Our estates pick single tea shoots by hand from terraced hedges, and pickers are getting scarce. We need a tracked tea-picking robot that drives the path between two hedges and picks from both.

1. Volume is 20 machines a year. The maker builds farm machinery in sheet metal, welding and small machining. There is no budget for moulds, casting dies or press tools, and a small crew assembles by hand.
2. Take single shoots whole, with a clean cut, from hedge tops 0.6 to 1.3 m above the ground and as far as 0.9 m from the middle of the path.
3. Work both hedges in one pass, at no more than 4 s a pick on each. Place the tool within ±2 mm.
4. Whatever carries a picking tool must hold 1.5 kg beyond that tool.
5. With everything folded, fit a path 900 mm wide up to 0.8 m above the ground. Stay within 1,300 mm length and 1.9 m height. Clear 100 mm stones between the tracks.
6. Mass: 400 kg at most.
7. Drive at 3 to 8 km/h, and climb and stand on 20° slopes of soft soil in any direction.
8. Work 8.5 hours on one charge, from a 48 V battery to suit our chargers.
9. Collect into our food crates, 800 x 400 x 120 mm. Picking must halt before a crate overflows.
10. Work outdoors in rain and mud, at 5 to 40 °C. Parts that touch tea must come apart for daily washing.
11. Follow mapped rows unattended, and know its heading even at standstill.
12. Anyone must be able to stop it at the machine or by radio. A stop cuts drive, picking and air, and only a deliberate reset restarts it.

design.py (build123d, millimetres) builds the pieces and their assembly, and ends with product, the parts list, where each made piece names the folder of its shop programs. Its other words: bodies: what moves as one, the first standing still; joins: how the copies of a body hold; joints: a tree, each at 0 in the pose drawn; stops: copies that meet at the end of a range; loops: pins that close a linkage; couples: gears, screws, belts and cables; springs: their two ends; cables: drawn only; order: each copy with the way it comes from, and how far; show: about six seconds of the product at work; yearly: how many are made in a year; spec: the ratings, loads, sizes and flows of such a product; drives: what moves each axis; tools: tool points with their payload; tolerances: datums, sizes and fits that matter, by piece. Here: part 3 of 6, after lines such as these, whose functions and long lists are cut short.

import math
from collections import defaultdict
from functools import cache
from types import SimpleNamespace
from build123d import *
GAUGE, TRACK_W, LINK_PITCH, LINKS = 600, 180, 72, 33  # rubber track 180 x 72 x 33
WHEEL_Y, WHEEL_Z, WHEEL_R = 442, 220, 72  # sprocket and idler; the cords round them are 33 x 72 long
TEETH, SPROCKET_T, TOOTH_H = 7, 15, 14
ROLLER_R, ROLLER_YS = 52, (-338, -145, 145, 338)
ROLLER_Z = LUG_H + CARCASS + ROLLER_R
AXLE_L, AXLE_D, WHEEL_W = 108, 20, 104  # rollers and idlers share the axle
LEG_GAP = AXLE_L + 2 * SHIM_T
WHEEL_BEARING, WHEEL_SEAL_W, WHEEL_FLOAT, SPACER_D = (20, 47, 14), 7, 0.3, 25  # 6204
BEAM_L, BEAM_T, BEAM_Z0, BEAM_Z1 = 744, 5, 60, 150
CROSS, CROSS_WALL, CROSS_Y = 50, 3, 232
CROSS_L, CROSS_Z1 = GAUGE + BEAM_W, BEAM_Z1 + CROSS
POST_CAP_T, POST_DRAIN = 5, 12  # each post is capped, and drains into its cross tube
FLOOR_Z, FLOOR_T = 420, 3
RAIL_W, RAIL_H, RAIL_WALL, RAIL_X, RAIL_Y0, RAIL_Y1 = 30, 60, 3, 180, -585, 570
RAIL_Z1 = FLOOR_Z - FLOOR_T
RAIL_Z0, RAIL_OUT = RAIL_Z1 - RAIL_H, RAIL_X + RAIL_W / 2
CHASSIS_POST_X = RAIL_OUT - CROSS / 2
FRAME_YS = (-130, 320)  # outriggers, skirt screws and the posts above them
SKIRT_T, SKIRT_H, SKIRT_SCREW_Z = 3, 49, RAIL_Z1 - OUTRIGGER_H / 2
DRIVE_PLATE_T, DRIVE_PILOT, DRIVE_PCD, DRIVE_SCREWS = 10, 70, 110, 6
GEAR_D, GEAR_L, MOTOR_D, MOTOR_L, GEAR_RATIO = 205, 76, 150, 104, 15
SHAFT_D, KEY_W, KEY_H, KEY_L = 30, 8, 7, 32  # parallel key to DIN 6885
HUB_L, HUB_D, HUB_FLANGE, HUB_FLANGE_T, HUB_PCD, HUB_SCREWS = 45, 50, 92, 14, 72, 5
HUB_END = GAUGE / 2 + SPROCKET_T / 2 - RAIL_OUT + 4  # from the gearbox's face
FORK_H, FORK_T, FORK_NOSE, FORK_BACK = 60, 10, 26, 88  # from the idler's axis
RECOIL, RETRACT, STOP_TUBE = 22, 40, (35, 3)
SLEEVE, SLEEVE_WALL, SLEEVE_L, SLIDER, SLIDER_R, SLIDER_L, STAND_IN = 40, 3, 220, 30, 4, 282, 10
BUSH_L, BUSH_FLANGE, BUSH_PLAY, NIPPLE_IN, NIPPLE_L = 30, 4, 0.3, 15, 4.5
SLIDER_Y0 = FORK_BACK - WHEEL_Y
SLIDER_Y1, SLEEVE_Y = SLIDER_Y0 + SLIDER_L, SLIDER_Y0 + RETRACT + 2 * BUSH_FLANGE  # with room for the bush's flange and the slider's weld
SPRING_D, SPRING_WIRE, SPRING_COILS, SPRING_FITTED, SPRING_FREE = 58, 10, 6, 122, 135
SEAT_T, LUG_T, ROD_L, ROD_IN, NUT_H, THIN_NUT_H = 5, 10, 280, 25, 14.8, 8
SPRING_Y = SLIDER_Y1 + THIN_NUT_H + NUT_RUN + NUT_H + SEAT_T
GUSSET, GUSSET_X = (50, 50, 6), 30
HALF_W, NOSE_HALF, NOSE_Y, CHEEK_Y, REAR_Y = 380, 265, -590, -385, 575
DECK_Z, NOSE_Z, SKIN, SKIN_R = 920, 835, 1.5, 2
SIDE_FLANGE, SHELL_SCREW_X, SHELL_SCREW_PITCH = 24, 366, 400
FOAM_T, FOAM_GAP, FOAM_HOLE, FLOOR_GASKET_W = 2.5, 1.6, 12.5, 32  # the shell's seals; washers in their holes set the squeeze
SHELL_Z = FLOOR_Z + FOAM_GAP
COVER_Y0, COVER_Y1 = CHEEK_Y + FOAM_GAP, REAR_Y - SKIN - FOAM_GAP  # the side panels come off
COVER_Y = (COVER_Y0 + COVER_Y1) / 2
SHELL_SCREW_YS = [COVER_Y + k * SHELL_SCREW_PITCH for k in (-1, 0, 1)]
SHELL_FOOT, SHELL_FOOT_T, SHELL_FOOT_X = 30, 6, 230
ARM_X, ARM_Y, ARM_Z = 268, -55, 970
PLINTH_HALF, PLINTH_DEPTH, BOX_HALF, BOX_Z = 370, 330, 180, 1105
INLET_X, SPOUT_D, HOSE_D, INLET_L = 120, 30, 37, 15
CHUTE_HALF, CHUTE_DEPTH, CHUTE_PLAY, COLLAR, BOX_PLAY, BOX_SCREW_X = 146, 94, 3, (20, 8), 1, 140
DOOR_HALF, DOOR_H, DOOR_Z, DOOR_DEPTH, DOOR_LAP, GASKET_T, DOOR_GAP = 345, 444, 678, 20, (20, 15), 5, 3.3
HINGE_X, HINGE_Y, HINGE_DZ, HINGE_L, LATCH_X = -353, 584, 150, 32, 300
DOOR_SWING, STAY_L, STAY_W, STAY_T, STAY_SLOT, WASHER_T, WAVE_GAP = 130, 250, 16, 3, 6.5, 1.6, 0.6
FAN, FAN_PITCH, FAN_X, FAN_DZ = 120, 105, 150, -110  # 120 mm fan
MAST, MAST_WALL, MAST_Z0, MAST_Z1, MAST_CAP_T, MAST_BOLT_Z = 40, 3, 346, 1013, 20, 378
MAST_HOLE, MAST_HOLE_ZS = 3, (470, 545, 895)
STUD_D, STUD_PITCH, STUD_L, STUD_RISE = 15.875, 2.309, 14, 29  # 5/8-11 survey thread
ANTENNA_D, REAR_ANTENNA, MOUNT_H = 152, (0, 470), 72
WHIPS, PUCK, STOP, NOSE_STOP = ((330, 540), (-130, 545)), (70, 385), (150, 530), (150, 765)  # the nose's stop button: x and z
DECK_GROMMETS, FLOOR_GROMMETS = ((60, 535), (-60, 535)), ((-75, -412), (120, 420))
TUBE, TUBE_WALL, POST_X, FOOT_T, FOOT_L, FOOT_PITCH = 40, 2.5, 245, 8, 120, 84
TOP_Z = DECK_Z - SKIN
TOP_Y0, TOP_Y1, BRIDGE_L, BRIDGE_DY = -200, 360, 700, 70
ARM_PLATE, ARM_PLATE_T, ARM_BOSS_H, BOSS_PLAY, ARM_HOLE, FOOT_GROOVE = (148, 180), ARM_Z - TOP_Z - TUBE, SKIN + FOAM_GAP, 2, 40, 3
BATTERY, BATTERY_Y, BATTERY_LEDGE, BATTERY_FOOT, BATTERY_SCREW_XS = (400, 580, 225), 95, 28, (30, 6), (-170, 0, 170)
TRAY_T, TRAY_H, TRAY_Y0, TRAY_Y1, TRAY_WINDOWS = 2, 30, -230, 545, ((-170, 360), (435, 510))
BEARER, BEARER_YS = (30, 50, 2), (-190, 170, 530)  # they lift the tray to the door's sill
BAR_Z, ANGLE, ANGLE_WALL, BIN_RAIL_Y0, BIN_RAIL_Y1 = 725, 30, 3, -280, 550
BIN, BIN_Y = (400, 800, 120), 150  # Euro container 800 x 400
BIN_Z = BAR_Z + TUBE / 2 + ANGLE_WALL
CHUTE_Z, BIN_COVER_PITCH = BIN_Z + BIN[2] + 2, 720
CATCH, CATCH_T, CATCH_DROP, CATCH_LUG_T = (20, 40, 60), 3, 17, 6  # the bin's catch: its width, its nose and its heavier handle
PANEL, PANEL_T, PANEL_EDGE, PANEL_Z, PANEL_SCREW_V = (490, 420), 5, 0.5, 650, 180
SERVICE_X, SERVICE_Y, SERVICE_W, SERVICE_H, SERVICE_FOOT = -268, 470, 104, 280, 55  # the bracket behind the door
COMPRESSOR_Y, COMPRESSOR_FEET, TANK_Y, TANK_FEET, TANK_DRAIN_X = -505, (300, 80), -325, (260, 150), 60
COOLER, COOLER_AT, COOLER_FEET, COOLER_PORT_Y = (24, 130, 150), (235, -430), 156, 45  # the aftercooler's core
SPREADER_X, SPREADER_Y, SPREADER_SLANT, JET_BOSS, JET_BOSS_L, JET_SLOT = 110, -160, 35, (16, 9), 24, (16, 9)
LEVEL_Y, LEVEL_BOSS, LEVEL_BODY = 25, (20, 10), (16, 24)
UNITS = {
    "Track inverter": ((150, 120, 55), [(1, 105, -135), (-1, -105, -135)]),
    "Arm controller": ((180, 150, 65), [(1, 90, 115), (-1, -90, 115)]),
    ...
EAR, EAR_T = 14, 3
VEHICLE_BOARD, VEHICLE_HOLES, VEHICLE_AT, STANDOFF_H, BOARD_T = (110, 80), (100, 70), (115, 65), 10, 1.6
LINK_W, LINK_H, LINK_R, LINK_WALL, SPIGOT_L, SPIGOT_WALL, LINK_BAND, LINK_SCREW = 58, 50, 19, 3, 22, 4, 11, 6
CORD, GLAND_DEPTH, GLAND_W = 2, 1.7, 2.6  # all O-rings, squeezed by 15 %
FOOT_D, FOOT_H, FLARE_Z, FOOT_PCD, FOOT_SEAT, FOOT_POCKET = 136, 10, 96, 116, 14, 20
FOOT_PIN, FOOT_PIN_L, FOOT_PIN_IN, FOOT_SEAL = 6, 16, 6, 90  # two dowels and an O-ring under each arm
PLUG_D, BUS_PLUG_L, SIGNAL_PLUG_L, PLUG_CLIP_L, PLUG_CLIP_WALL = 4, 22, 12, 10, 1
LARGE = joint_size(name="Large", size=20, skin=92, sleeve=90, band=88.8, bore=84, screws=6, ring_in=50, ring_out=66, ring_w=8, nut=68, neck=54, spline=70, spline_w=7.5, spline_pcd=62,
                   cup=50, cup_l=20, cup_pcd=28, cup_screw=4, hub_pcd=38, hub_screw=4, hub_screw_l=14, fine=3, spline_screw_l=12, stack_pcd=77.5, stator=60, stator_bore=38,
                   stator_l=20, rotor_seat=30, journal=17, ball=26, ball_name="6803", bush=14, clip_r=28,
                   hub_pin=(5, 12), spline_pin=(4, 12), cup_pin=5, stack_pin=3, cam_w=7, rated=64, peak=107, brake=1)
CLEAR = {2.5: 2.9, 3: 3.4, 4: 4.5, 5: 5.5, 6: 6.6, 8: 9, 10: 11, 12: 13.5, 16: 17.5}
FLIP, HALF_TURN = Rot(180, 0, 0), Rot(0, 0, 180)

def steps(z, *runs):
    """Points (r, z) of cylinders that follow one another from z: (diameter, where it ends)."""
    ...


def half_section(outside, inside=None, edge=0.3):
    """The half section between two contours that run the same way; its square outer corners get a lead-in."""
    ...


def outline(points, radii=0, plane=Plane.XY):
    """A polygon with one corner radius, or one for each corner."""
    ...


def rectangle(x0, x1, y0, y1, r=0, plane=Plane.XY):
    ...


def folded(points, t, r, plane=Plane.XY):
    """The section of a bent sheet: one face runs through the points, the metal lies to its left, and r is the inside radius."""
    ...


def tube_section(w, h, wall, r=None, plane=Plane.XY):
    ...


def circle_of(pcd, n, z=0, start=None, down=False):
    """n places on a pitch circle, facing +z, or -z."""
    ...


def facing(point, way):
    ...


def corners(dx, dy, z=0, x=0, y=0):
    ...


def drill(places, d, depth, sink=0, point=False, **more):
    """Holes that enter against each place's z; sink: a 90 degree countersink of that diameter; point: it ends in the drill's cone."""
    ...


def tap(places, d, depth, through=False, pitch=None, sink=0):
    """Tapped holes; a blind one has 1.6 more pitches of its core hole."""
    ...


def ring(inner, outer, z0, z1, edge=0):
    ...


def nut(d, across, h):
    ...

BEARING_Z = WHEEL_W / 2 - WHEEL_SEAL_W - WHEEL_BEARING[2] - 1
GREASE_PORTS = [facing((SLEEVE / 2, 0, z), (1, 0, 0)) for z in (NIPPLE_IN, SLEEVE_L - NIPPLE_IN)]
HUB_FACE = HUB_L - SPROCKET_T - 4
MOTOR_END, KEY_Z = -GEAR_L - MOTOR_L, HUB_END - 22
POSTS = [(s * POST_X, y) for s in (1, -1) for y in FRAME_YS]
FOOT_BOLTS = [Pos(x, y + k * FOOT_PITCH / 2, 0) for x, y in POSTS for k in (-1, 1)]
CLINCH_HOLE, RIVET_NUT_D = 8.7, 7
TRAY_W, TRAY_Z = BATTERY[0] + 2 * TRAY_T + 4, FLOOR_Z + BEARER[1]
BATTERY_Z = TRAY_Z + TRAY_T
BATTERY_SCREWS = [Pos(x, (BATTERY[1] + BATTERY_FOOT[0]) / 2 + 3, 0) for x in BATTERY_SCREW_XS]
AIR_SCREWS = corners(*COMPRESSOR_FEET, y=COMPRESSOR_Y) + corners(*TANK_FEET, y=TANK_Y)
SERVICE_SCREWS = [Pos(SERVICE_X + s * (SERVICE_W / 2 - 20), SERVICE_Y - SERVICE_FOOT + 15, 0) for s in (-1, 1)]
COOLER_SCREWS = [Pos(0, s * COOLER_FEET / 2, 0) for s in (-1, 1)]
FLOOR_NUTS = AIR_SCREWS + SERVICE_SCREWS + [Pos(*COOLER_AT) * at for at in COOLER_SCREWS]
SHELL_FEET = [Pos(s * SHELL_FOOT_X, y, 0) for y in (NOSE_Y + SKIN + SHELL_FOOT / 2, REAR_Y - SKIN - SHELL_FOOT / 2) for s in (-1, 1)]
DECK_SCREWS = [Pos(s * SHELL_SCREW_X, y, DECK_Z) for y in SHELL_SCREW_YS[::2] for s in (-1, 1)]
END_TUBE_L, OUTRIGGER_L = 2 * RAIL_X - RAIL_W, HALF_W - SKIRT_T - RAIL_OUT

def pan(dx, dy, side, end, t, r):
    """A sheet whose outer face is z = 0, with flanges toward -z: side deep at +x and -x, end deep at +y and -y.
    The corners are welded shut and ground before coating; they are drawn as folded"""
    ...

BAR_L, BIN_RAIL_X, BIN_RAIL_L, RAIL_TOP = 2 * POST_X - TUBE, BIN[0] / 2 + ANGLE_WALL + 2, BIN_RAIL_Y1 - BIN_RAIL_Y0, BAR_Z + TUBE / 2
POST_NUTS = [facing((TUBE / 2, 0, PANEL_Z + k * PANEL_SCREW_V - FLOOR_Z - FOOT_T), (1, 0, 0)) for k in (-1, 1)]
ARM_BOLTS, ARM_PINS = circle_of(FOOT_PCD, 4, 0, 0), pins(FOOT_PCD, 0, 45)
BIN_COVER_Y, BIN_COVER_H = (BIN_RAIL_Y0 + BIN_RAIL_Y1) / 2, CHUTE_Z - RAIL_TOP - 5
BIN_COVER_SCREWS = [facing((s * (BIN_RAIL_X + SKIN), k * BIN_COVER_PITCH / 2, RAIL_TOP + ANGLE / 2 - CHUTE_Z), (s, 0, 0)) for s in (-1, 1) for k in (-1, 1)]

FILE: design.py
def angle_bar(length):
    with BuildPart() as p:
        extrude(outline([(0, 0), (ANGLE, 0), (ANGLE, ANGLE_WALL), (ANGLE_WALL, ANGLE_WALL), (ANGLE_WALL, ANGLE), (0, ANGLE)]), length)
    return p.part


def make_bin_rail():
    with BuildPart() as p:
        add(angle_bar(BIN_RAIL_L))
        tap([facing((0, ANGLE / 2, (BIN_RAIL_L + k * BIN_COVER_PITCH) / 2), (-1, 0, 0)) for k in (-1, 1)], 4, ANGLE_WALL, True)
    return p.part


def make_bin_cover():
    """Keeps leaf and spray in the bin and warm air out of it, and holds the half-drawn bin down; z = 0 is its underside."""
    x = BIN_RAIL_X
    with BuildPart() as p:
        extrude(folded([(-x, -BIN_COVER_H), (-x, 0), (x, 0), (x, -BIN_COVER_H)], SKIN, SKIN_R, Plane.XZ), BIN_RAIL_L / 2, both=True)
        extrude(Pos(0, ARM_Y - BIN_COVER_Y) * chute_outline(CHUTE_PLAY), SKIN, mode=Mode.SUBTRACT)
        drill(BIN_COVER_SCREWS, CLEAR[4], SKIN)
        drill([Pos(0, LEVEL_Y - BIN_COVER_Y, SKIN)], CLEAR[12], SKIN)
        with BuildSketch():
            with Locations(*((s * SPREADER_X, SPREADER_Y - BIN_COVER_Y) for s in (-1, 1))):
                SlotOverall(*JET_SLOT, rotation=90)
        extrude(amount=SKIN, mode=Mode.SUBTRACT)
    return p.part


def make_jet_boss():
    """A mitred tube, welded over its slot in the cover. It holds a jet above the sheet, so that the bin slides under it."""
    outside, inside = JET_BOSS
    with BuildPart() as p:
        add(ring(inside, outside, -outside, JET_BOSS_L))
        split(bisect_by=Plane(Rot(SPREADER_SLANT - 90, 0, 0)))
        tap([Pos(0, 0, JET_BOSS_L)], 10, 8, pitch=1)
    return p.part


def make_spreader_jet():
    """A blow nozzle with its push-in socket."""
    with BuildPart() as p:
        revolve(half_section(steps(-16, (6, -6), (10, 0), (14, 8), (12, 16)), steps(-16, (1.5, -13), (4, 16))), Axis.Z)
    return p.part


def make_sensor_boss():
    d, h = LEVEL_BOSS
    with BuildPart() as p:
        extrude(Face(Wire.make_circle(d / 2)), h)
        tap([Pos(0, 0, h)], 12, h, True, 1)
    return p.part


def make_level_sensor():
    """Looks down into the bin; its face ends inside the cover's hole."""
    with BuildPart() as p:
        revolve(half_section(steps(-LEVEL_BOSS[1] - 1, (12, 0), LEVEL_BODY)), Axis.Z)
    return p.part


def chute_outline(grow):
    return rectangle(-CHUTE_HALF - grow, CHUTE_HALF + grow, -CHUTE_DEPTH / 2 - grow, CHUTE_DEPTH / 2 + grow, 3)


def make_catch_lug():
    with BuildPart() as p:
        extrude(rectangle(-ANGLE / 2, ANGLE / 2, -ANGLE / 2, CATCH_DROP, [8, 8, 0, 0]), CATCH_LUG_T)
        drill([Pos(0, 0, CATCH_LUG_T)], CLEAR[6], CATCH_LUG_T)
    return p.part


def make_bin_catch():
    """Stands behind the bin until it is turned a quarter. A wave washer keeps it where it is put, and shaking can only shut it."""
    w, nose, handle = CATCH
    with BuildPart() as p:
        extrude(rectangle(-w / 2, w / 2, -handle, nose, 8), CATCH_T)
        drill([Pos(0, 0, CATCH_T)], STAY_SLOT, CATCH_T)
    return p.part


def make_bin_stop():
    return angle_bar(BIN[0])


def make_bin():
    w, length, h = BIN
    with BuildPart() as p:
        extrude(rectangle(-w / 2, w / 2, -length / 2, length / 2, 12), h)
        extrude(rectangle(3 - w / 2, w / 2 - 3, 3 - length / 2, length / 2 - 3, 9, Plane.XY.offset(3)), h, mode=Mode.SUBTRACT)
        for wall in (Plane.XZ.offset(length / 2), Plane(HALF_TURN * Plane.XZ.offset(length / 2).location)):  # closed grips
            extrude(rectangle(-53, 53, h - 53, h - 19, 12, wall), -21)
            extrude(rectangle(-50, 50, h - 50, h - 22, 10, wall), -18, mode=Mode.SUBTRACT)
    return p.part


def unit_screws(name):
    (length, h, depth), _ = UNITS[name]
    return [Pos(s * (length + EAR) / 2, v, EAR_T) for s in (-1, 1) for v in ((-h / 2 + 15, h / 2 - 15) if h >= 120 else (0,))]


def panel_screws(side):
    return [Pos(u, v, 0) * at for name, (_, spots) in UNITS.items() for s, u, v in spots if s == side for at in unit_screws(name)]


def unit(name):
    """A bought case on a flange, with fins if it is large, and its row of sockets on top."""
    (length, h, depth), _ = UNITS[name]
    with BuildPart() as p:
        extrude(rectangle(-length / 2 - EAR, length / 2 + EAR, -h / 2, h / 2, 3), EAR_T)
        extrude(rectangle(-length / 2, length / 2, -h / 2, h / 2, 4), depth - 8)
        extrude(rectangle(6 - length / 2, length / 2 - 6, -10, 10, 2), depth + 10 * (name == "Isolator"))  # the isolator's is its handle
        if h >= 80:
            with BuildSketch(Plane.XY.offset(depth - 8)):
                with Locations((0, h / 4 + 5), (0, -h / 4 - 5)), GridLocations(14, 0, length // 14 - 1, 1):
                    Rectangle(3, h / 2 - 20)
            extrude(amount=6)
        drill(unit_screws(name), CLEAR[4], EAR_T)
    return p.part


def panel(side):
    """z = 0 is the face that carries the units."""
    dx, dy = PANEL
    with BuildPart() as p:
        extrude(rectangle(-dx / 2, dx / 2, -dy / 2, dy / 2, 6), -PANEL_T, dir=(0, 0, 1))
        chamfer(p.edges().group_by(Axis.Z)[0] + p.edges().group_by(Axis.Z)[-1], PANEL_EDGE)
        drill(corners(FRAME_YS[1] - FRAME_YS[0], 2 * PANEL_SCREW_V), CLEAR[5], PANEL_T)
        tap([at * Pos(0, 0, -EAR_T) for at in panel_screws(side)], 4, PANEL_T, True)
        if side < 0:
            tap(corners(*VEHICLE_HOLES, 0, *VEHICLE_AT), 3, PANEL_T, True)
    return p.part


def make_control_panel():
    return panel(1)


def make_power_panel():
    return panel(-1)


def make_service_bracket():
    """Holds isolator, charge socket and reset button within reach of the door; z = 0 is the face that carries them, y = 0 the floor."""
    with BuildPart() as p:
        extrude(folded([(SERVICE_H, 0), (0, 0), (0, -SERVICE_FOOT)], PANEL_T, PANEL_T + 1, Plane.YZ), SERVICE_W / 2, both=True)
        sides, along = p.edges().group_by(Axis.X), p.edges().filter_by(Axis.X)
        chamfer(sides[0] + sides[-1] + along.group_by(Axis.Y)[-1] + along.group_by(Axis.Z)[0], PANEL_EDGE)
        drill([facing((at.position.X - SERVICE_X, PANEL_T, at.position.Y - SERVICE_Y), (0, 1, 0)) for at in SERVICE_SCREWS], CLEAR[6], PANEL_T)
        tap([at * Pos(0, 0, -EAR_T) for at in panel_screws(0)], 4, PANEL_T, True)
    return p.part


def make_vehicle_board():
    """Switches fans and valves, reads the bin's level, and talks CAN to the drives and the battery; it is varnished against the damp."""
    dx, dy = VEHICLE_BOARD
    with BuildPart() as p:
        extrude(rectangle(-dx / 2, dx / 2, -dy / 2, dy / 2, 3), BOARD_T)
        drill(corners(*VEHICLE_HOLES, BOARD_T), 3.2, BOARD_T)
    return p.part


def feet(pitch, z0, z1, across):
    for at in corners(*pitch):
        extrude(at * rectangle(-across / 2, across / 2, -across / 2, across / 2, 4, Plane.XY.offset(z0)), z1 - z0)


def make_compressor():
    """An oil-free twin on rubber buffers, over an open foot frame. It runs all the time, and its speed holds the tank's pressure."""
    dx, dy = COMPRESSOR_FEET
    with BuildPart() as p:
        extrude(rectangle(-dx / 2 - 12, dx / 2 + 12, -dy / 2 - 12, dy / 2 + 12, 8), 4)
        extrude(rectangle(15 - dx / 2, dx / 2 - 15, -dy / 2, dy / 2, 8), 4, mode=Mode.SUBTRACT)
        feet((140, 70), 4, 62, 26)
        extrude(Plane.YZ * Pos(0, 85) * Face(Wire.make_circle(48)), 135, both=True)
        for x in (-90, 90):
            extrude(rectangle(x - 36, x + 36, -36, 36, 12, Plane.XY.offset(100)), 85)
        extrude(Plane.YZ * Pos(0, 170) * Face(Wire.make_circle(9)), 60, both=True)
        drill(corners(dx, dy, 4), CLEAR[6], 4)
    return p.part


def make_aftercooler():
    """A finned core on a foot, with both ports on top; its fan blows toward the compressor."""
    t, w, h = COOLER
    with BuildPart() as p:
        extrude(rectangle(-t, t, -COOLER_FEET / 2 - 12, COOLER_FEET / 2 + 12, 5), 4)
        extrude(rectangle(-t / 2, t / 2, -w / 2, w / 2), h)
        with BuildSketch(Plane.YZ.offset(-t / 2)):
            with Locations((0, h / 2)), GridLocations(0, 10, 1, 11):
                Rectangle(w - 24, 6)
        extrude(amount=t, mode=Mode.SUBTRACT)
        add(Pos(-t / 2, 0, h / 2) * Rot(0, 90, 0) * make_fan())
        add([Pos(0, s * COOLER_PORT_Y, 0) * ring(0, 17, h, h + 12) for s in (-1, 1)])
        drill([Pos(0, 0, 4) * at for at in COOLER_SCREWS], CLEAR[6], 4)
    return p.part


TANK_R, TANK_HALF, TANK_Z = 65, 200, 95


def make_air_tank():
    """With pressure sensor, safety valve and filter regulator on top, and a drain valve that blows the condensate out through the floor, and without power all the air."""
    dx, dy = TANK_FEET
    with BuildPart() as p:
        revolve(Pos(0, 0, TANK_Z) * outline([(-TANK_HALF, 0), (TANK_HALF, 0), (TANK_HALF, TANK_R), (-TANK_HALF, TANK_R)], [0, 0, 45, 45]), Axis((0, 0, TANK_Z), (1, 0, 0)))
        for x in (-dx / 2, dx / 2):
            extrude(rectangle(x - 15, x + 15, -dy / 2 - 10, dy / 2 + 10, 4), 4)
            extrude(rectangle(x - 15, x + 15, -30, 30), 50)
        extrude(rectangle(-45, 45, -22, 22, 6, Plane.XY.offset(TANK_Z + TANK_R - 8)), 68)
        add([Pos(TANK_DRAIN_X, 0, 0) * ring(0, d, z, TANK_Z - TANK_R + 2) for d, z in ((28, 5), (7, -15))])
        revolve(Pos(0, 0, TANK_Z) * outline([(2.5 - TANK_HALF, 0), (TANK_HALF - 2.5, 0), (TANK_HALF - 2.5, TANK_R - 2.5), (2.5 - TANK_HALF, TANK_R - 2.5)], [0, 0, 42.5, 42.5]), Axis((0, 0, TANK_Z), (1, 0, 0)), mode=Mode.SUBTRACT)
        drill(corners(dx, dy, 4), CLEAR[6], 4)
    return p.part


# ================================================================ shell: deck, nose and rear wall are welded, ground and powder-coated as one
SLOPE = math.atan2(DECK_Z - NOSE_Z, CHEEK_Y - NOSE_Y)
CHEEK = Vector(HALF_W - NOSE_HALF, CHEEK_Y - NOSE_Y).normalized()
DOOR_Y = REAR_Y + DOOR_GAP + DOOR_DEPTH  # the door's rim sinks a third into the gasket
OPENING = (DOOR_HALF - DOOR_LAP[0], DOOR_H / 2 - DOOR_LAP[1])
COVER_H = TOP_Z - FOAM_GAP - SHELL_Z
JAMB_W, JAMB_X = SIDE_FLANGE, HALF_W - SKIN * (1 + CHEEK.X) / CHEEK.Y - SIDE_FLANGE / 2
COVER_NUTS = [facing((y - COVER_Y, s * (SKIN - COVER_H / 2), SHELL_SCREW_X - HALF_W), (0, s, 0)) for s, ys in ((1, SHELL_SCREW_YS), (-1, SHELL_SCREW_YS[::2])) for y in ys]


def make_side_panel():
    """A pan between platform and deck; five screws free it, and lay fuses, plugs, valves and the air supply open."""
    with BuildPart() as p:
        add(pan(COVER_Y1 - COVER_Y0, COVER_H, SIDE_FLANGE, SIDE_FLANGE, SKIN, SKIN_R))
        drill(COVER_NUTS, CLINCH_HOLE, SKIN)
    return p.part


def make_side_seal():
    """Foam tape up both ends of a side panel and along its top, where the plinth stiffens the deck between the screws."""
    x, y, bend = (COVER_Y1 - COVER_Y0) / 2, COVER_H / 2, SKIN + SKIN_R
    with BuildPart() as p:
        extrude(folded([(-x, FOAM_T - FOAM_GAP - y), (-x, y), (x, y), (x, FOAM_T - FOAM_GAP - y)], FOAM_T, 0, Plane.XY.offset(-SIDE_FLANGE)), SIDE_FLANGE - bend)
        drill([at * Pos(0, 0, -SKIN) for at in COVER_NUTS[3:]], FOAM_HOLE, FOAM_T)
    return p.part


def make_jamb():
    """Behind each cheek's edge, for the side panel's seal."""
    with BuildPart() as p:
        extrude(rectangle(-JAMB_W / 2, JAMB_W / 2, 0, COVER_H), SKIN)
    return p.part


def make_shell_foot():
    with BuildPart() as p:
        extrude(rectangle(-SHELL_FOOT / 2, SHELL_FOOT / 2, -SHELL_FOOT / 2, SHELL_FOOT / 2), SHELL_FOOT_T)
        tap([Pos(0, 0, SHELL_FOOT_T)], 6, SHELL_FOOT_T, True)
    return p.part


NOSE_STOP_AT = facing((NOSE_STOP[0], NOSE_Y, NOSE_STOP[1]), (0, -1, 0))


def make_nose():
    """The face and both cheeks, whose top edges rise with the bonnet."""
    corner, low = Vector(NOSE_HALF, NOSE_Y), NOSE_Z + SKIN * math.tan(SLOPE)
    length = (Vector(HALF_W, CHEEK_Y) - corner).length - 0.9
    end = corner + CHEEK * length
    with BuildPart() as p:
        extrude(folded([(-end.X, end.Y), (-NOSE_HALF, NOSE_Y), (NOSE_HALF, NOSE_Y), (end.X, end.Y)], SKIN, SKIN_R, Plane.XY.offset(SHELL_Z)), low - SHELL_Z)
        drill([NOSE_STOP_AT], 22.3, SKIN)
        for s in (-1, 1):
            cheek = Plane((s * NOSE_HALF, NOSE_Y, 0), x_dir=(s * CHEEK.X, CHEEK.Y, 0), z_dir=(CHEEK.Y, -s * CHEEK.X, 0))
            extrude(outline([(3, low), (length, low), (length, DECK_Z - 0.3)], 0, cheek), SKIN, dir=(-s * CHEEK.Y, CHEEK.X, 0))
    return p.part


def make_deck():
    """With the bonnet that slopes down to the face."""
    x, front = HALF_W - SKIN, NOSE_Y + SKIN
    bonnet = Plane((0, CHEEK_Y, DECK_Z), x_dir=(1, 0, 0), z_dir=(0, -math.sin(SLOPE), math.cos(SLOPE)))
    run, inward = (CHEEK_Y - front) / math.cos(SLOPE), SKIN / CHEEK.Y + 0.1
    edge = lambda down: HALF_W - inward - down * math.cos(SLOPE) * CHEEK.X / CHEEK.Y
    with BuildPart() as p:
        extrude(folded([(REAR_Y, DECK_Z), (CHEEK_Y, DECK_Z), (front, DECK_Z - run * math.sin(SLOPE))], SKIN, SKIN_R, Plane.YZ), x, both=True)
        for s in (-1, 1):
            extrude(outline([(s * (x + 1), -1), (s * edge(1), -1), (s * edge(run - 2), 2 - run), (s * edge(run + 1.5), -run - 1), (s * (x + 1), -run - 1)], 0, bonnet), 3, both=True, mode=Mode.SUBTRACT)
            extrude(rectangle(s * edge(1.2), s * (x + 1), CHEEK_Y - 3, CHEEK_Y + 2, 0, Plane.XY.offset(DECK_Z)), 5, both=True, mode=Mode.SUBTRACT)
        extrude(rectangle(12 - PLINTH_HALF, PLINTH_HALF - 12, ARM_Y - 110, ARM_Y + 110, 8, Plane.XY.offset(DECK_Z)), 3, both=True, mode=Mode.SUBTRACT)  # for the bridges
        drill([Pos(x, y, DECK_Z) for x, y in DECK_GROMMETS], 32, SKIN)
        drill(DECK_SCREWS, CLEAR[6] + 1, SKIN)
        drill([Pos(*STOP, DECK_Z)], 22.3, SKIN)  # IEC 60947-5-1, 22 mm
    return p.part


def make_rear_wall():
    """About the middle of the door."""
    dx, dy = OPENING
    with BuildPart() as p:
        extrude(rectangle(-HALF_W, HALF_W, SHELL_Z - DOOR_Z, TOP_Z - DOOR_Z), -SKIN, dir=(0, 0, 1))
        extrude(rectangle(-dx, dx, -dy, dy, 10), 3, both=True, mode=Mode.SUBTRACT)
    return p.part


def make_door_gasket():
    dx, dy = OPENING
    with BuildPart() as p:
        extrude(rectangle(-DOOR_HALF - 1.5, DOOR_HALF + 1.5, -DOOR_H / 2 - 3, DOOR_H / 2 + 3, 3), GASKET_T)
        extrude(rectangle(-dx - 8, dx + 8, -dy - 8, dy + 8, 10), GASKET_T, mode=Mode.SUBTRACT)
    return p.part


FANS = [Pos(s * FAN_X, FAN_DZ, 0) for s in (-1, 1)]
LATCH_SCREWS = [Pos(-LATCH_X, v, 0) for v in (-20, 20)]


def make_door():
    with BuildPart() as p:
        add(pan(2 * DOOR_HALF, DOOR_H, DOOR_DEPTH, DOOR_DEPTH, SKIN, SKIN_R))
        with BuildSketch():  # slots for the fans
            with Locations(*FANS), GridLocations(0, 12, 1, 8):
                SlotOverall(88, 6)
        extrude(amount=-SKIN, mode=Mode.SUBTRACT)
        drill([fan * at for fan in FANS for at in corners(FAN_PITCH, FAN_PITCH)] + LATCH_SCREWS, CLEAR[4], SKIN)
        drill([Pos(-LATCH_X, 0, 0)], 16, SKIN)
    return p.part


BOX_SCREWS = [facing((s * BOX_SCREW_X, PLINTH_DEPTH / 2, (DECK_Z - ARM_Z) / 2), (0, 1, 0)) for s in (-1, 1)]


def make_plinth():
    """Covers the bridges; the arms' plates stand through it."""
    with BuildPart() as p:
        add(pan(2 * PLINTH_HALF, PLINTH_DEPTH, ARM_Z - DECK_Z, ARM_Z - DECK_Z, SKIN, SKIN_R))
        extrude(chute_outline(CHUTE_PLAY), -SKIN, dir=(0, 0, 1), mode=Mode.SUBTRACT)
        drill([Pos(s * ARM_X, 0, 0) for s in (-1, 1)], FOOT_D + 2 * BOSS_PLAY, SKIN)
        drill(BOX_SCREWS, CLINCH_HOLE, SKIN)
    return p.part


def make_chute_collar():
    """On the plinth; it keeps rain and drips out of the gap round the chute."""
    w, h = COLLAR
    with BuildPart() as p:
        extrude(chute_outline(w), h)
        extrude(chute_outline(-0.5), h, mode=Mode.SUBTRACT)
    return p.part


def make_hose_box():
    """Takes both hoses; the air leaves by the slots at its back. Two screws free it, and it lifts off with the chute for washing."""
    with BuildPart() as p:
        add(Pos(0, -BOX_PLAY / 2, 0) * pan(2 * BOX_HALF, PLINTH_DEPTH + 2 * SKIN + BOX_PLAY, BOX_Z - ARM_Z, BOX_Z - DECK_Z - BOX_PLAY, SKIN, SKIN_R))
        drill([Pos(0, SKIN, ARM_Z - BOX_Z) * at for at in BOX_SCREWS], CLEAR[6] + 1, SKIN)
        with BuildSketch(Plane.XZ.offset(-PLINTH_DEPTH / 2)):
            with Locations((0, -70)), GridLocations(90, 14, 3, 5):
                SlotOverall(70, 5)
        extrude(amount=-SKIN, mode=Mode.SUBTRACT)
        drill([Pos(s * INLET_X, 0, 0) for s in (-1, 1)], SPOUT_D + 0.2, SKIN)
    return p.part


def make_hose_inlet():
    return ring(SPOUT_D - 3, SPOUT_D, -8, INLET_L)


def make_chute():
    """Half of the duct from the inlets to the bin; its slots let the air out and keep the shoots in."""
    h = BOX_Z - SKIN - CHUTE_Z
    with BuildPart() as p:
        extrude(folded([(SKIN - CHUTE_HALF, -CHUTE_DEPTH / 2), (CHUTE_HALF, -CHUTE_DEPTH / 2), (CHUTE_HALF, CHUTE_DEPTH / 2)], SKIN, SKIN_R), -h, dir=(0, 0, 1))
        with BuildSketch(Plane.XZ.offset(CHUTE_DEPTH / 2)):
            with Locations((0, -70)), GridLocations(16, 0, 14, 1):
                SlotOverall(90, 2.5, rotation=90)
        extrude(amount=-SKIN, mode=Mode.SUBTRACT)
    return p.part


CLIP_Z = HINGE_L + 0.3

def hinge_leaf(moving):
    """A weld-on hinge about z; an E-clip on its pin keeps the door from lifting."""
    with BuildPart() as p:
        if moving:
            revolve(half_section(steps(0, (12, HINGE_L)), steps(0, (8.1, HINGE_L))), Axis.Z)
            extrude(rectangle(5, -HINGE_X - DOOR_HALF, -3, 3), HINGE_L)
        else:
            revolve(half_section(steps(-HINGE_L, (12, 0), (8, CLIP_Z), (6, CLIP_Z + 0.75), (8, HINGE_L + 3)), edge=0), Axis.Z)
            chamfer(p.edges().sort_by(Axis.Z)[-1], 0.8)
            extrude(rectangle(-3, 3, REAR_Y - HINGE_Y, -5, 0, Plane.XY.offset(-HINGE_L)), HINGE_L - 1)
    return p.part


def make_hinge_clip():
    with BuildPart() as p:
        add(ring(6, 12, 0, 0.7))
        extrude(rectangle(0, 6, -2.6, 2.6), 0.7, mode=Mode.SUBTRACT)
    return p.part


# The door's stay swings under a lug above the opening. Its stud runs in a slot along the door, whose end stops the swing; a knurled nut clamps it anywhere
STAY_PIVOT = Vector(SHELL_FEET[2].position.X - HINGE_X, SHELL_FEET[2].position.Y - HINGE_Y)


def stud_place(angle):
    """How far along the door the stud stands, from the hinge."""
    pivot = STAY_PIVOT.rotate(Axis.Z, -angle)
    return pivot.X + math.sqrt(STAY_L ** 2 - pivot.Y ** 2)


def make_door_stay():
    with BuildPart() as p:
        with BuildSketch():
            SlotCenterPoint((STAY_L / 2, 0), (STAY_L, 0), STAY_W)
        extrude(amount=STAY_T)
        drill([Pos(0, 0, STAY_T)], STAY_SLOT, STAY_T)
        drill([Pos(STAY_L, 0, STAY_T)], 6, STAY_T)
    return p.part


def make_stay_track():
    """About the hinge's axis."""
    near, far, half = stud_place(DOOR_SWING) + (STAY_SLOT - 6) / 2, stud_place(0) + 3, DOOR_Y - SKIN - HINGE_Y
    with BuildPart() as p:
        with BuildSketch():
            add(rectangle(near - half, far + half, -half, half, [5, 5, 0, 0]))
            SlotCenterPoint(((near + far) / 2, 0), (far, 0), STAY_SLOT, mode=Mode.SUBTRACT)
        extrude(amount=STAY_T)
    return p.part


def make_knurled_nut():
    with BuildPart() as p:
        revolve(half_section(steps(0, (12, 7.8), (24, 13.8)), steps(0, (6, 13.8)), 0), Axis.Z)
    return p.part


LATCH_DEPTH = DOOR_Y - REAR_Y


def make_latch_body():
    """z = 0 lies on the inside of the door."""
    with BuildPart() as p:
        extrude(rectangle(-12, 12, -27, 27, 8), 2 - LATCH_DEPTH, dir=(0, 0, 1))
        revolve(half_section(steps(0, (14.1, -8), (18, -12), (14.1, -LATCH_DEPTH)), edge=0), Axis.Z, mode=Mode.SUBTRACT)
        drill([Pos(0, v, 0) for v in (-20, 20)], 4, 10)
    return p.part


def make_latch_cam():
    with BuildPart() as p:
        revolve(half_section(steps(0, (14, -8.1), (17.8, -11.9), (14, -LATCH_DEPTH))), Axis.Z)
        extrude(rectangle(-4, 4, -4, 4), 8)  # for a square key
        tongue = Plane((-38, 0, -LATCH_DEPTH), x_dir=(0, 1, 0), z_dir=(1, 0, 0))
        extrude(outline([(-10, -3), (10, -3), (10, -2), (4, 0), (-4, 0), (-10, -2)], 0, tongue), 48, dir=(1, 0, 0))  # its ramps draw the door onto the gasket
    return p.part


def make_fan():
    with BuildPart() as p:
        extrude(rectangle(-FAN / 2, FAN / 2, -FAN / 2, FAN / 2, 6), -25, dir=(0, 0, 1))
        revolve(half_section(steps(0, (114, -25)), steps(0, (44, -25)), 0), Axis.Z, mode=Mode.SUBTRACT)
        with BuildSketch(Plane.XY.offset(-25)):
            with PolarLocations(39, 7):
                Rectangle(40, 12)
        extrude(amount=3)
        drill(corners(FAN_PITCH, FAN_PITCH), 4, 12)
    return p.part


# ================================================================ mast and deck fittings
def make_mast():
    with BuildPart() as p:
        extrude(tube_section(MAST, MAST, MAST_WALL, 3.5), MAST_Z1 - MAST_CAP_T - MAST_Z0)
        drill([facing((0, -MAST / 2, MAST_BOLT_Z - MAST_Z0), (0, -1, 0))], CLEAR[8], MAST + 1, through=True)
        drill([facing((0, -MAST / 2, z - MAST_Z0), (0, -1, 0)) for z in MAST_HOLE_ZS], MAST_HOLE, MAST_WALL + 1, through=True)
    return p.part


def make_mast_sleeve():
    """Keeps the screw from crushing the tube"""
    return ring(CLEAR[8], 14, 0, MAST - 2 * MAST_WALL - 0.1)


def make_mast_cap():
    with BuildPart() as p:
        extrude(rectangle(-MAST / 2, MAST / 2, -MAST / 2, MAST / 2, 3.5), -MAST_CAP_T, dir=(0, 0, 1))
        tap([Pos()], 12, MAST_CAP_T, True)
    return p.part


def make_antenna_stud():
    with BuildPart() as p:
        revolve(half_section(steps(-MAST_CAP_T, (12, -4), (9.4, 0), (20, STUD_RISE), (12.6, STUD_RISE + 4), (STUD_D, STUD_RISE + STUD_L)), edge=0.5), Axis.Z)
        drill([facing((10, 0, STUD_RISE / 2), (1, 0, 0))], 4, 4, point=True)  # for a hook spanner
    return p.part


def make_antenna_mount():
    with BuildPart() as p:
        revolve(half_section([(38, 0), (38, 10), (12, 18), (10, 24), (10, MOUNT_H), *steps(MOUNT_H, (STUD_D, MOUNT_H + STUD_L))]), Axis.Z)
    return p.part


def make_antenna_base():
    with BuildPart() as p:
        revolve(half_section([(22, 0), (34, 8), (42, 20), (ANTENNA_D / 2 - 8, 28), (ANTENNA_D / 2 - 8, 30)], edge=0), Axis.Z)
        drill([FLIP], STUD_D, STUD_L + 3)
    return p.part


def make_radome():
    r = ANTENNA_D / 2
    with BuildPart() as p:
        with BuildSketch(Plane.XZ):
            with BuildLine():
                Polyline((0, 60), (0, 30), (r - 3, 30), (r, 34), (r - 4, 40))
                ThreePointArc((r - 4, 40), (40, 54), (0, 60))
            make_face()
        revolve(axis=Axis.Z)
    return p.part


def make_whip_aerial():
    with BuildPart() as p:
        revolve(outline([(0, 0), (30, 0), (30, 9), (9, 16), (7, 36), (5.5, 172), (0, 172)], [0, 0, 4, 5, 0, 4, 0], Plane.XZ), Axis.Z)
    return p.part


def make_puck_antenna():
    with BuildPart() as p:
        extrude(rectangle(-28, 28, -36, 36, 10), 30)
        fillet(p.edges().group_by(Axis.Z)[-1], 6)
    return p.part


def make_stop_button():
    with BuildPart() as p:
        revolve(outline([(0, -45), (11, -45), (11, 0), (15, 0), (15, 18), (21, 20), (21, 38), (0, 44)], [0, 0, 0, 0, 0, 0, 8, 0], Plane.XZ), Axis.Z)
    return p.part


def tie(points, radii):
    """A cable tie round that outline, 4 wide."""
    with BuildPart() as p:
        inside = outline(points, radii)
        extrude(offset(inside, 1, mode=Mode.PRIVATE).cut(inside), 2, both=True)
    return p.part


def make_mast_tie():
    return tie([(-MAST / 2, -MAST / 2), (MAST / 2, -MAST / 2), (MAST / 2, MAST / 2 + 4), (-MAST / 2, MAST / 2 + 4)], 3.5)


def make_board_pillar():
    with BuildPart() as p:
        add(nut(3, 5.5, STANDOFF_H))
        revolve(half_section(steps(-5, (3, STANDOFF_H - 6)), edge=0), Axis.Z)
    return p.part


def make_base_tie():
    """Round the arm's foot, with its uncut tail."""
    r = LARGE.skin / 2
    with BuildPart() as p:
        add(ring(2 * r, 2 * r + 2, -2, 2))
        extrude(rectangle(r + 0.5, r + 45, -0.5, 0.5), 2, both=True)
    return p.part


def make_hose_tie():
    far = LINK_W / 2 + HOSE_D + 4
    return tie([(-LINK_W / 2, -LINK_H / 2), (far, -LINK_H / 2), (far, LINK_H / 2), (-LINK_W / 2, LINK_H / 2)], [LINK_R, 22, 22, LINK_R])


def make_lead_strap():
    """A hook-and-loop strap round a camera's lead, with its loose tail."""
    with BuildPart() as p:
        add(ring(4.8, 12, -8, 8))
        extrude(rectangle(5, 42, -1, 1), 8, both=True)
    return p.part


# ================================================================ layout: where each copy sits, what it moves with, and when it goes in
# Screws and ring nuts without a lock nut or lock washer are set with medium thread locker, which is not listed as a join
places, bodies = defaultdict(list), defaultdict(list, frame=[])
joins, joints, loops, couples, drives, stops, springs, cables, tools = ([] for _ in range(9))
X, Y, Z = (1, 0, 0), (0, 1, 0), (0, 0, 1)
MINUS_X, MINUS_Y, MINUS_Z = (-1, 0, 0), (0, -1, 0), (0, 0, -1)
ALONG_X, ALONG_Y = Rot(0, 90, 0), Rot(-90, 0, 0)  # turn a piece's z to +x, or to +y


def spot(frame, *point):
    return [round(v, 4) for v in (frame * Pos(*(point or (0, 0, 0)))).position]


def way(frame, direction=Z):
    return [round(b - a, 6) for a, b in zip(frame.position, (frame * Pos(*direction)).position)]


def place(piece, at, body="frame"):
    places[piece].append(at)
    bodies[body].append(f"{piece}-{len(places[piece])}")
    return bodies[body][-1]


class Bench:
    """A sub-assembly that is built in its own frame, step by step."""

    def __init__(self, name, frame=Pos(), body="frame"):
        self.name, self.frame, self.body, self.steps = name, frame, body, []

    def put(self, copies, side=Z, travel=60, frame=None):
        self.steps.append({"put": copies, "from": way(frame or self.frame, side), "travel": travel} if self.steps else {"put": copies})

    def fit(self, piece, at=Pos(), side=Z, travel=60, body=None, **held):
        """Puts one piece in from that side of the bench; held: weld=, glue=, press= ... the copies it is joined to."""
        copy = place(piece, self.frame * at, body or self.body)
        self.put([copy], side, travel)
        join(copy, **held)
        return copy

    def pair(self, pieces, on, at=Pos(), side=Z, travel=60):
        """The parts of one bought unit, each on its own body."""
        copies = [place(piece, self.frame * at, body) for piece, body in zip(pieces, on)]
        self.put(copies, side, travel)
        return copies

    def screws(self, piece, spots, body=None):
        self.each(piece, spots, float(piece.rpartition("x")[2]) + 4, body)

    def along(self, *path):
        """The last step comes by these straight moves, given from its place outward."""
        self.steps[-1] = {"put": self.steps[-1]["put"], "path": [list(move) for move in path]}

    def each(self, piece, spots, travel=10, body=None, **held):
        """Screws, nuts, dowels and fittings: each comes along its own axis; those that point the same way go in one step."""
        batches = defaultdict(list)
        for at in spots:
            copy = place(piece, self.frame * at, body or self.body)
            batches[tuple(round(v, 4) + 0 for v in way(self.frame * at))].append(copy)
            join(copy, **held)
        for side, copies in batches.items():
            self.put(copies, side, travel, Pos())

    def wrap(self, piece, at=Pos(), how="wound", body=None, **held):
        copy = place(piece, self.frame * at, body or self.body)
        self.steps.append({"put": [copy], "in_place": how})
        join(copy, **held)
        return copy

    def mount(self, other, side=Z, travel=100, frame=None):
        self.steps.append({"group": other.name, "steps": other.steps})
        self.steps.append({"put": ["@" + other.name], "from": way(frame or self.frame, side), "travel": travel})


def join(copy, **held):
    for how, others in held.items():
        joins.extend([copy, other, how] for other in ([others] if isinstance(others, str) else others))


def hinge(name, on, moves, frame, **more):
    joints.append({"name": name, "type": "hinge", "on": on, "moves": moves, "at": spot(frame), "axis": way(frame), **more})


def cable(d, finish, *points):
    """points: (body, place) or (body, place, direction); a missing direction follows the neighbours."""
    at = [Vector(p[1]) for p in points]
    ahead = [(b - a).normalized() for a, b in zip(at, at[1:])]
    ways = [Vector(p[2]) if len(p) > 2 else a + b for p, a, b in zip(points, ahead[:1] + ahead, ahead + ahead[-1:])]
    cables.append({"d": d, "finish": finish, "through": [[p[0], [round(v, 2) for v in q], [round(v, 3) for v in w.normalized()]] for p, q, w in zip(points, at, ways)]})


def on(body, frame, *rows):
    """Cable points in a frame: (x, y, z), or (x, y, z, direction)."""
    return [(body, spot(frame, *row[:3]), *(way(frame, d) for d in row[3:])) for row in rows]


# ---------------------------------------------------------------- chassis weldment
robot = Bench("robot")
SIDES = {"right": Pos(), "left": Rot(0, 0, 180)}
crosses = [place("Cross tube", Pos(-CROSS_L / 2, y, BEAM_Z1 + CROSS / 2) * ALONG_X) for y in (-CROSS_Y, CROSS_Y)]
robot.put(crosses)
undercarriage = {}
for side, turn in SIDES.items():
    near, far = crosses if side == "right" else crosses[::-1]
    line = turn * Pos(GAUGE / 2, 0, 0)
    beam = robot.fit("Track beam", line, MINUS_Z, weld=crosses)
    stands = [robot.fit("Sleeve stand", line * Pos(0, SLEEVE_Y + y, BEAM_Z1) * Rot(90, 0, 0), weld=beam) for y in (STAND_IN + LUG_T, SLEEVE_L - STAND_IN)]
    robot.fit("Slider sleeve", line * Pos(0, SLEEVE_Y, WHEEL_Z) * ALONG_Y, weld=[near, *stands])
    lug = robot.fit("Spring lug", line * Pos(0, SPRING_Y + SPRING_FITTED + LUG_T, BEAM_Z1) * Rot(90, 0, 0), weld=beam)
    for x in (-GUSSET_X, GUSSET_X):
        robot.fit("Lug gusset", line * Plane((x - GUSSET[2] / 2, SPRING_Y + SPRING_FITTED + LUG_T, BEAM_Z1), x_dir=Y, z_dir=X).location, weld=[beam, lug])
    posts = [robot.fit("Chassis post", turn * Pos(CHASSIS_POST_X, y, CROSS_Z1), travel=20, weld=tube) for y, tube in ((-CROSS_Y, near), (CROSS_Y, far))]
    caps = [robot.fit("Post cap", turn * Pos(CHASSIS_POST_X, y, RAIL_Z0 - POST_CAP_T), travel=20, weld=post) for y, post in zip((-CROSS_Y, CROSS_Y), posts)]
    rail = robot.fit("Rail", Pos(spot(turn, RAIL_X, 0, 0)[0], RAIL_Y0, RAIL_Z0 + RAIL_H / 2) * ALONG_Y, weld=caps)
    plate = robot.fit("Drive plate", turn * Plane((RAIL_OUT, WHEEL_Y, WHEEL_Z), x_dir=Y, z_dir=X).location, travel=230, weld=[posts[1], rail])
    undercarriage[side] = SimpleNamespace(line=line, lug=lug, rail=rail, plate=plate, wheels={})
rails = [u.rail for u in undercarriage.values()]
end_tubes = [robot.fit("End tube", Plane((-END_TUBE_L / 2, y, RAIL_Z0 + RAIL_H / 2), x_dir=Y, z_dir=X).location, travel=80, weld=rails) for y in (RAIL_Y0 + RAIL_W / 2, RAIL_Y1 - RAIL_W / 2)]
robot.fit("Mast shoe", Pos(0, RAIL_Y0, MAST_BOLT_Z + 6) * Rot(90, 0, 0), MINUS_Y, weld=end_tubes[0])
outriggers = [robot.fit("Outrigger", Plane((s * RAIL_OUT, y, SKIRT_SCREW_Z), x_dir=Y, z_dir=(s, 0, 0)).location, weld=rail) for s, rail in zip((1, -1), rails) for y in FRAME_YS]
bench = Bench("floor")
platform = bench.fit("Platform", Pos(0, 0, FLOOR_Z), weld=rails + outriggers)
bench.each("Clinch nut M6", [Pos(0, 0, RAIL_Z1) * at * FLIP for at in FLOOR_NUTS], press=platform)
robot.mount(bench, travel=60)
bearers = [robot.fit("Tray bearer", Plane((-TRAY_W / 2, y, (FLOOR_Z + TRAY_Z) / 2), x_dir=Y, z_dir=X).location, weld=platform) for y in BEARER_YS]
bench = Bench("tray", Pos(0, 0, TRAY_Z))
tray = bench.fit("Battery tray", weld=bearers)
bench.each("Clinch nut M6", [Pos(0, BATTERY_Y, 0) * at * FLIP for at in BATTERY_SCREWS], press=tray)
bench.fit("Battery hook", Plane((BATTERY[0] / 2 - 20, BATTERY_Y - BATTERY[1] / 2 - BATTERY_LEDGE - ANGLE_WALL, TRAY_T + ANGLE), x_dir=Y, z_dir=MINUS_X).location, weld=tray)
robot.mount(bench)
for x, y in FLOOR_GROMMETS:
    robot.fit("Floor grommet", Pos(x, y, FLOOR_Z), travel=12)


# ---------------------------------------------------------------- running gear
def wheel(piece, name, frame, carrier):
    """A roller or idler on its axle, between two sealed bearings; a lip seal keeps the mud from each."""
    bench = Bench(name, frame, carrier)
    shell = bench.fit(piece, body=name)
    bearing = lambda at, side: bench.pair(["Wheel bearing inner", "Wheel bearing outer"], [carrier, name], at, side, 40)[1]
    first = bearing(FLIP * Pos(0, 0, BEARING_Z), MINUS_Z)
    bench.fit("Axle", travel=AXLE_L + 10)
    join(shell, press=[first, bearing(Pos(0, 0, BEARING_Z), Z)])
    bench.each("Wheel seal", [turn * Pos(0, 0, WHEEL_W / 2 - WHEEL_SEAL_W) for turn in (Pos(), FLIP)], 15, name, press=shell)
    bench.each("Axle spacer", [turn * Pos(0, 0, BEARING_Z + WHEEL_BEARING[2]) for turn in (Pos(), FLIP)], 15)
    hinge(name, carrier, name, frame)
    return bench, shell


def axle_bolts(bench, frame, wall, opening):
    """Shim, washer and bolt at both ends; opening: the side from which the wheel came."""
    for at in (frame, frame * FLIP):
        bench.fit("Axle shim", at * Pos(0, 0, AXLE_L / 2), opening, 45)
        bench.fit("Washer M12", at * Pos(0, 0, LEG_GAP / 2 + wall), way(at), 10)
        bench.screws(f"Hex bolt M12x{wall + 20}", [at * Pos(0, 0, LEG_GAP / 2 + wall + 2.5)])


LEFT_PHASE = 2 * WHEEL_Y % LINK_PITCH / LINK_PITCH * 360 / TEETH  # both treads point the same way, so the front sprocket meets its track so far round
for side, u in undercarriage.items():
    line, turn = u.line, SIDES[side]
    for k, y in enumerate(ROLLER_YS, 1):
        axis = line * Pos(0, y, ROLLER_Z) * ALONG_X
        roller_bench, u.wheels[f"{side} roller {k}"] = wheel("Roller", f"{side} roller {k}", axis, "frame")
        robot.mount(roller_bench, MINUS_Z, 80)
        axle_bolts(robot, axis, BEAM_T, MINUS_Z)
    # The idler yields against its spring; the two nuts set the track's tension and the preload, and thin nuts lock the rod and the setting
    carrier, axis = f"{side} fork", line * Pos(0, -WHEEL_Y, WHEEL_Z) * ALONG_X
    rod_at = lambda y: line * Pos(0, y, WHEEL_Z) * ALONG_Y
    for at in (rod_at(SLEEVE_Y), rod_at(SLEEVE_Y + SLEEVE_L) * FLIP):
        robot.fit("Slider bush", at, way(at, MINUS_Z), BUSH_L + 5)
    robot.each("Grease nipple", [rod_at(SLEEVE_Y) * at for at in GREASE_PORTS])
    tensioner = Bench(carrier, body=carrier)
    fork = tensioner.fit("Idler fork", line * Pos(0, -WHEEL_Y, WHEEL_Z))
    tensioner.fit("Slider", rod_at(SLIDER_Y0), way(turn, Y), weld=fork)
    idler_bench, u.wheels[f"{side} idler"] = wheel("Idler", f"{side} idler", axis, carrier)
    tensioner.mount(idler_bench, way(turn, MINUS_Y), 120)
    axle_bolts(tensioner, axis, FORK_T, way(turn, MINUS_Y))
    robot.mount(tensioner, way(turn, MINUS_Y), SLIDER_L + 30)
    robot.fit("Thin nut M16", rod_at(SLIDER_Y1), body=carrier)
    robot.fit("Nut M16", rod_at(SPRING_Y - SEAT_T - NUT_H), body=carrier)
    pack = Bench(f"{side} spring pack", rod_at(SPRING_Y), carrier)
    stop_tube = pack.fit("Stop tube", weld=pack.fit("Spring seat", Pos(0, 0, -SEAT_T)))
    spring = pack.fit("Recoil spring", travel=SPRING_FITTED, body="frame")
    robot.mount(pack)
    robot.fit("Tension rod", rod_at(SLIDER_Y1 - ROD_IN + ROD_L), way(turn, Y), ROD_L + 5, carrier)
    keeper = robot.fit("Nut M16", rod_at(SPRING_Y + SPRING_FITTED + LUG_T), way(turn, Y), 45, carrier)
    robot.fit("Thin nut M16", rod_at(SPRING_Y + SPRING_FITTED + LUG_T + NUT_H), way(turn, Y), 30, carrier)
    joints.insert(0, {"name": f"{side} recoil", "type": "slide", "on": "frame", "moves": carrier, "at": spot(rod_at(SLEEVE_Y + SLEEVE_L / 2)), "axis": way(turn, Y), "range": [0, RECOIL]})
    stops += [{"joint": f"{side} recoil", "at": 0, "between": [keeper, u.lug]}, {"joint": f"{side} recoil", "at": RECOIL, "between": [stop_tube, u.lug]}]
    springs.append({"copy": spring, "from": [carrier, spot(rod_at(SPRING_Y))], "to": ["frame", spot(rod_at(SPRING_Y + SPRING_FITTED))]})
    # Gear motor, hub and sprocket
    name, out = f"{side} track", way(turn, X)
    u.drive = drive = turn * Plane((RAIL_OUT, WHEEL_Y, WHEEL_Z), x_dir=Z, z_dir=X).location
    bolted, phase = drive * Rot(0, 0, 90), LEFT_PHASE * (side == "left")
    keyed = bolted * Rot(0, 0, phase)
    gear_motor = [place("Track gearbox", bolted), place("Track shaft", keyed, name), place("Track motor", bolted), place("Track stator", bolted), place("Track rotor", bolted, name + " rotor")]
    _, shaft, _, windings, pinion = gear_motor
    robot.put(gear_motor, way(turn, MINUS_X), HUB_END + 5)
    robot.screws("Cap screw M10x25", [bolted * at for at in circle_of(DRIVE_PCD, DRIVE_SCREWS, DRIVE_PLATE_T)])
    robot.fit("Key", keyed * Pos(SHAFT_D / 2 - 4, 0, KEY_Z), way(keyed, X), 10, name)
    sprocket_bench = Bench(name + " sprocket", body=name)
    sprocket_bench.fit("Sprocket hub", keyed * Pos(0, 0, HUB_END - HUB_L))
    u.sprocket = sprocket_bench.fit("Sprocket", drive * Rot(0, 0, phase) * Pos(0, 0, HUB_END - HUB_L + HUB_FACE), out, 30)
    sprocket_bench.screws("Cap screw M8x25", [keyed * at for at in circle_of(HUB_PCD, HUB_SCREWS, HUB_END - 4)])
    robot.mount(sprocket_bench, out, HUB_L + 10)
    robot.fit("Shaft washer", drive * Pos(0, 0, HUB_END), out, 10, name)
    robot.fit("Lock washer M12", drive * Pos(0, 0, HUB_END + 3), out, 10, name)
    robot.screws("Hex bolt M12x25", [drive * Pos(0, 0, HUB_END + 5)], name)
    joints.append({"name": name, "type": "hinge", "on": "frame", "moves": name, "at": spot(drive), "axis": X})
    joints.append({"name": name + " rotor", "type": "hinge", "on": "frame", "moves": name + " rotor", "at": spot(drive), "axis": X})
    couples.append({"follows": name + " rotor", "drive": name, "ratio": GEAR_RATIO, "between": [pinion, shaft], "unit": True})
    drives.append({"joint": name, "by": [windings, pinion], "rated": 91, "peak": 165, "speed": 1600, "brake": True})

# ---------------------------------------------------------------- battery, air supply, upper frame and electrics
robot.fit("Battery", Pos(0, BATTERY_Y, BATTERY_Z), Y, TRAY_Y1 - TRAY_Y0 + 40)
robot.screws("Hex bolt M6x12", [Pos(0, BATTERY_Y, BATTERY_Z + BATTERY_FOOT[1]) * at for at in BATTERY_SCREWS])
robot.along((0, 0, 14), (0, 160, 0))
for piece, y in (("Compressor", COMPRESSOR_Y), ("Air tank", TANK_Y)):
    robot.fit(piece, Pos(0, y, FLOOR_Z))
robot.screws("Button screw M6x12", [Pos(0, 0, FLOOR_Z + 4) * at for at in AIR_SCREWS])
robot.fit("Aftercooler", Pos(*COOLER_AT, FLOOR_Z))
robot.screws("Button screw M6x12", [Pos(*COOLER_AT, FLOOR_Z + 4) * at for at in COOLER_SCREWS])
PANELS = {s: Plane((s * (POST_X + TUBE / 2 + PANEL_T), sum(FRAME_YS) / 2, PANEL_Z), x_dir=(0, s, 0), z_dir=(s, 0, 0)).location for s in (1, -1)}  # the units face the side panels
PANELS[0] = Plane((SERVICE_X, SERVICE_Y, FLOOR_Z), x_dir=MINUS_X, z_dir=Y).location


def fitted_panel(piece, s):
    bench = Bench(piece.lower() + " group", PANELS[s])
    bench.fit(piece)
    for name, (_, spots) in UNITS.items():
        for side, u, v in spots:
            if side == s:
                bench.fit(name, Pos(u, v, 0), travel=80)
    bench.screws("Button screw M4x8", panel_screws(s))
    return bench


robot.mount(fitted_panel("Service bracket", 0))
robot.screws("Button screw M6x12", [Pos(0, 0, FLOOR_Z + PANEL_T) * at for at in SERVICE_SCREWS])

frame = Bench("upper frame")
top_rails = [place("Top rail", Pos(s * POST_X, TOP_Y0, TOP_Z - TUBE / 2) * ALONG_Y) for s in (1, -1)]
frame.put(top_rails)
bridges = [frame.fit("Bridge", Pos(-BRIDGE_L / 2, ARM_Y + k * BRIDGE_DY, TOP_Z + TUBE / 2) * ALONG_X, weld=top_rails) for k in (-1, 1)]
ARM_SEATS = [Pos(s * ARM_X, ARM_Y, ARM_Z) for s in (1, -1)]
arm_plates = [frame.fit("Arm plate", at, weld=bridges) for at in ARM_SEATS]
frame_posts = [frame.fit("Frame post", Pos(x, y, FLOOR_Z + FOOT_T) * Rot(0, 0, 180 * (x < 0)), MINUS_Z, weld=top_rails[x < 0]) for x, y in POSTS]
for (x, y), post in zip(POSTS, frame_posts):
    frame.fit("Frame foot", Pos(x, y, FLOOR_Z), MINUS_Z, weld=post)
    frame.each("Rivet nut M5", [Pos(x, y, FLOOR_Z + FOOT_T) * Rot(0, 0, 180 * (x < 0)) * at for at in POST_NUTS], 15, crimp=post)  # its upset bulge is not drawn
bars = [frame.fit("Cross bar", Pos(-BAR_L / 2, y, BAR_Z) * ALONG_X, Y, weld=frame_posts[k::2]) for k, y in enumerate(FRAME_YS)]
bin_rails = [frame.fit("Bin rail", Plane((s * BIN_RAIL_X, y, RAIL_TOP), x_dir=(-s, 0, 0), z_dir=(0, s, 0)).location, weld=bars) for s, y in ((1, BIN_RAIL_Y0), (-1, BIN_RAIL_Y1))]
bin_stop = frame.fit("Bin stop", Plane((BIN[0] / 2, BIN_Y - BIN[1] / 2, BIN_Z), x_dir=MINUS_Y, z_dir=MINUS_X).location, weld=bin_rails)
CATCH_AT = Plane((BIN_RAIL_X - ANGLE / 2, BIN_RAIL_Y1, RAIL_TOP - CATCH_DROP), x_dir=MINUS_X, z_dir=Y).location
frame.fit("Catch lug", CATCH_AT * Pos(0, 0, -CATCH_LUG_T), MINUS_Z, weld=bin_rails[0])
for at, plate in zip(ARM_SEATS, arm_plates):
    frame.each(f"Dowel {FOOT_PIN}x{FOOT_PIN_L}", [at * q * Pos(0, 0, FOOT_PIN_IN - FOOT_PIN_L) for q in ARM_PINS], 15, press=plate)
    frame.fit("Boss seal", at * Pos(0, 0, -ARM_BOSS_H), travel=15, glue=plate)
    frame.fit("Foot seal", at * Pos(0, 0, CORD / 2 - GLAND_DEPTH), travel=15)
robot.mount(frame, travel=260)

for s in (1, -1):
    robot.screws("Hex bolt M8x12", [Pos(0, 0, RAIL_Z1) * at * FLIP for at in FOOT_BOLTS if s * at.position.X > 0])
    robot.along((0, 0, -20), (s * 200, 0, 0))

for piece, s in (("Control panel", 1), ("Power panel", -1)):
    bench, at = fitted_panel(piece, s), PANELS[s]
    if s < 0:
        bench.put([place("Board pillar", at * q) for q in corners(*VEHICLE_HOLES, 0, *VEHICLE_AT)], travel=15)
        bench.fit("Vehicle board", Pos(*VEHICLE_AT, STANDOFF_H))
        bench.screws("Button screw M3x6", corners(*VEHICLE_HOLES, STANDOFF_H + BOARD_T, *VEHICLE_AT))
    robot.mount(bench, (s, 0, 0), 100)
    robot.screws("Button screw M5x16", [at * q for q in corners(FRAME_YS[1] - FRAME_YS[0], 2 * PANEL_SCREW_V)])


def junction(bench, at, body, floor):
    """The plugs of one bus junction in their clip, which is stuck on the floor piece. Returns the place of their middle."""
    group = Bench(f"junction {len(places['Plug clip']) + 1}", at, body)
    clip = group.fit("Plug clip", glue=floor)
    for k, piece in enumerate(("Bus plug", "Bus plug", "Signal plug")):
        group.fit(piece, Pos(0, 0, PLUG_CLIP_WALL + (k + 0.5) * PLUG_D) * ALONG_X, X, BUS_PLUG_L, clamp=clip)
    bench.mount(group, Z, 45, at)
    return SimpleNamespace(body=body, at=at * Pos(0, 0, PLUG_CLIP_WALL + 1.5 * PLUG_D))


BASE_PLUGS = {s: junction(robot, Plane((s * (POST_X + TUBE / 2), ARM_Y + 35, TOP_Z - TUBE / 2), x_dir=MINUS_Y, z_dir=(s, 0, 0)).location, "frame", rail) for s, rail in zip((1, -1), top_rails)}

# ---------------------------------------------------------------- shell
shell = Bench("shell")
deck = shell.fit("Deck")
nose = shell.fit("Nose", side=MINUS_Y, weld=deck)
REAR = Plane((0, REAR_Y, DOOR_Z), x_dir=MINUS_X, z_dir=Y).location
rear_wall = shell.fit("Rear wall", REAR, Y, weld=deck)
for at, wall in zip(SHELL_FEET, (nose, nose, rear_wall, rear_wall)):
    shell.fit("Shell foot", Pos(0, 0, SHELL_Z) * at, MINUS_Z, 20, weld=wall)
STAY_LUG = Pos(0, 0, DOOR_Z + OPENING[1]) * SHELL_FEET[2]
shell.fit("Shell foot", STAY_LUG, MINUS_Y, 20, weld=rear_wall)
shell.along((0, 0, -10), (0, 60, 0))
for s in (1, -1):
    shell.fit("Jamb", Pos(s * JAMB_X, CHEEK_Y, SHELL_Z) * Rot(90, 0, 0), MINUS_Z, COVER_H, weld=nose)
bench = Bench("plinth", Pos(0, ARM_Y, ARM_Z))
plinth = bench.fit("Plinth", weld=deck)
bench.each("Clinch nut M6", [at * Pos(0, 0, -SKIN) * FLIP for at in BOX_SCREWS], press=plinth)
shell.mount(bench)
HINGES = [Pos(HINGE_X, HINGE_Y, DOOR_Z + k * HINGE_DZ) for k in (-1, 1)]
for at in HINGES:
    shell.fit("Hinge pin leaf", at, Y, weld=rear_wall)
shell.fit("Door gasket", REAR, Y, glue=rear_wall)
shell.fit("Chute collar", Pos(0, ARM_Y, ARM_Z), glue=plinth)
for x, y in DECK_GROMMETS:
    shell.fit("Deck grommet", Pos(x, y, DECK_Z), travel=12)
shell.fit("Stop button", Pos(*STOP, DECK_Z))
shell.fit("Panel nut M22", Pos(*STOP, TOP_Z - 5), MINUS_Z)
shell.fit("Stop button", NOSE_STOP_AT, MINUS_Y)
shell.fit("Panel nut M22", NOSE_STOP_AT * Pos(0, 0, -SKIN - 5), Y)
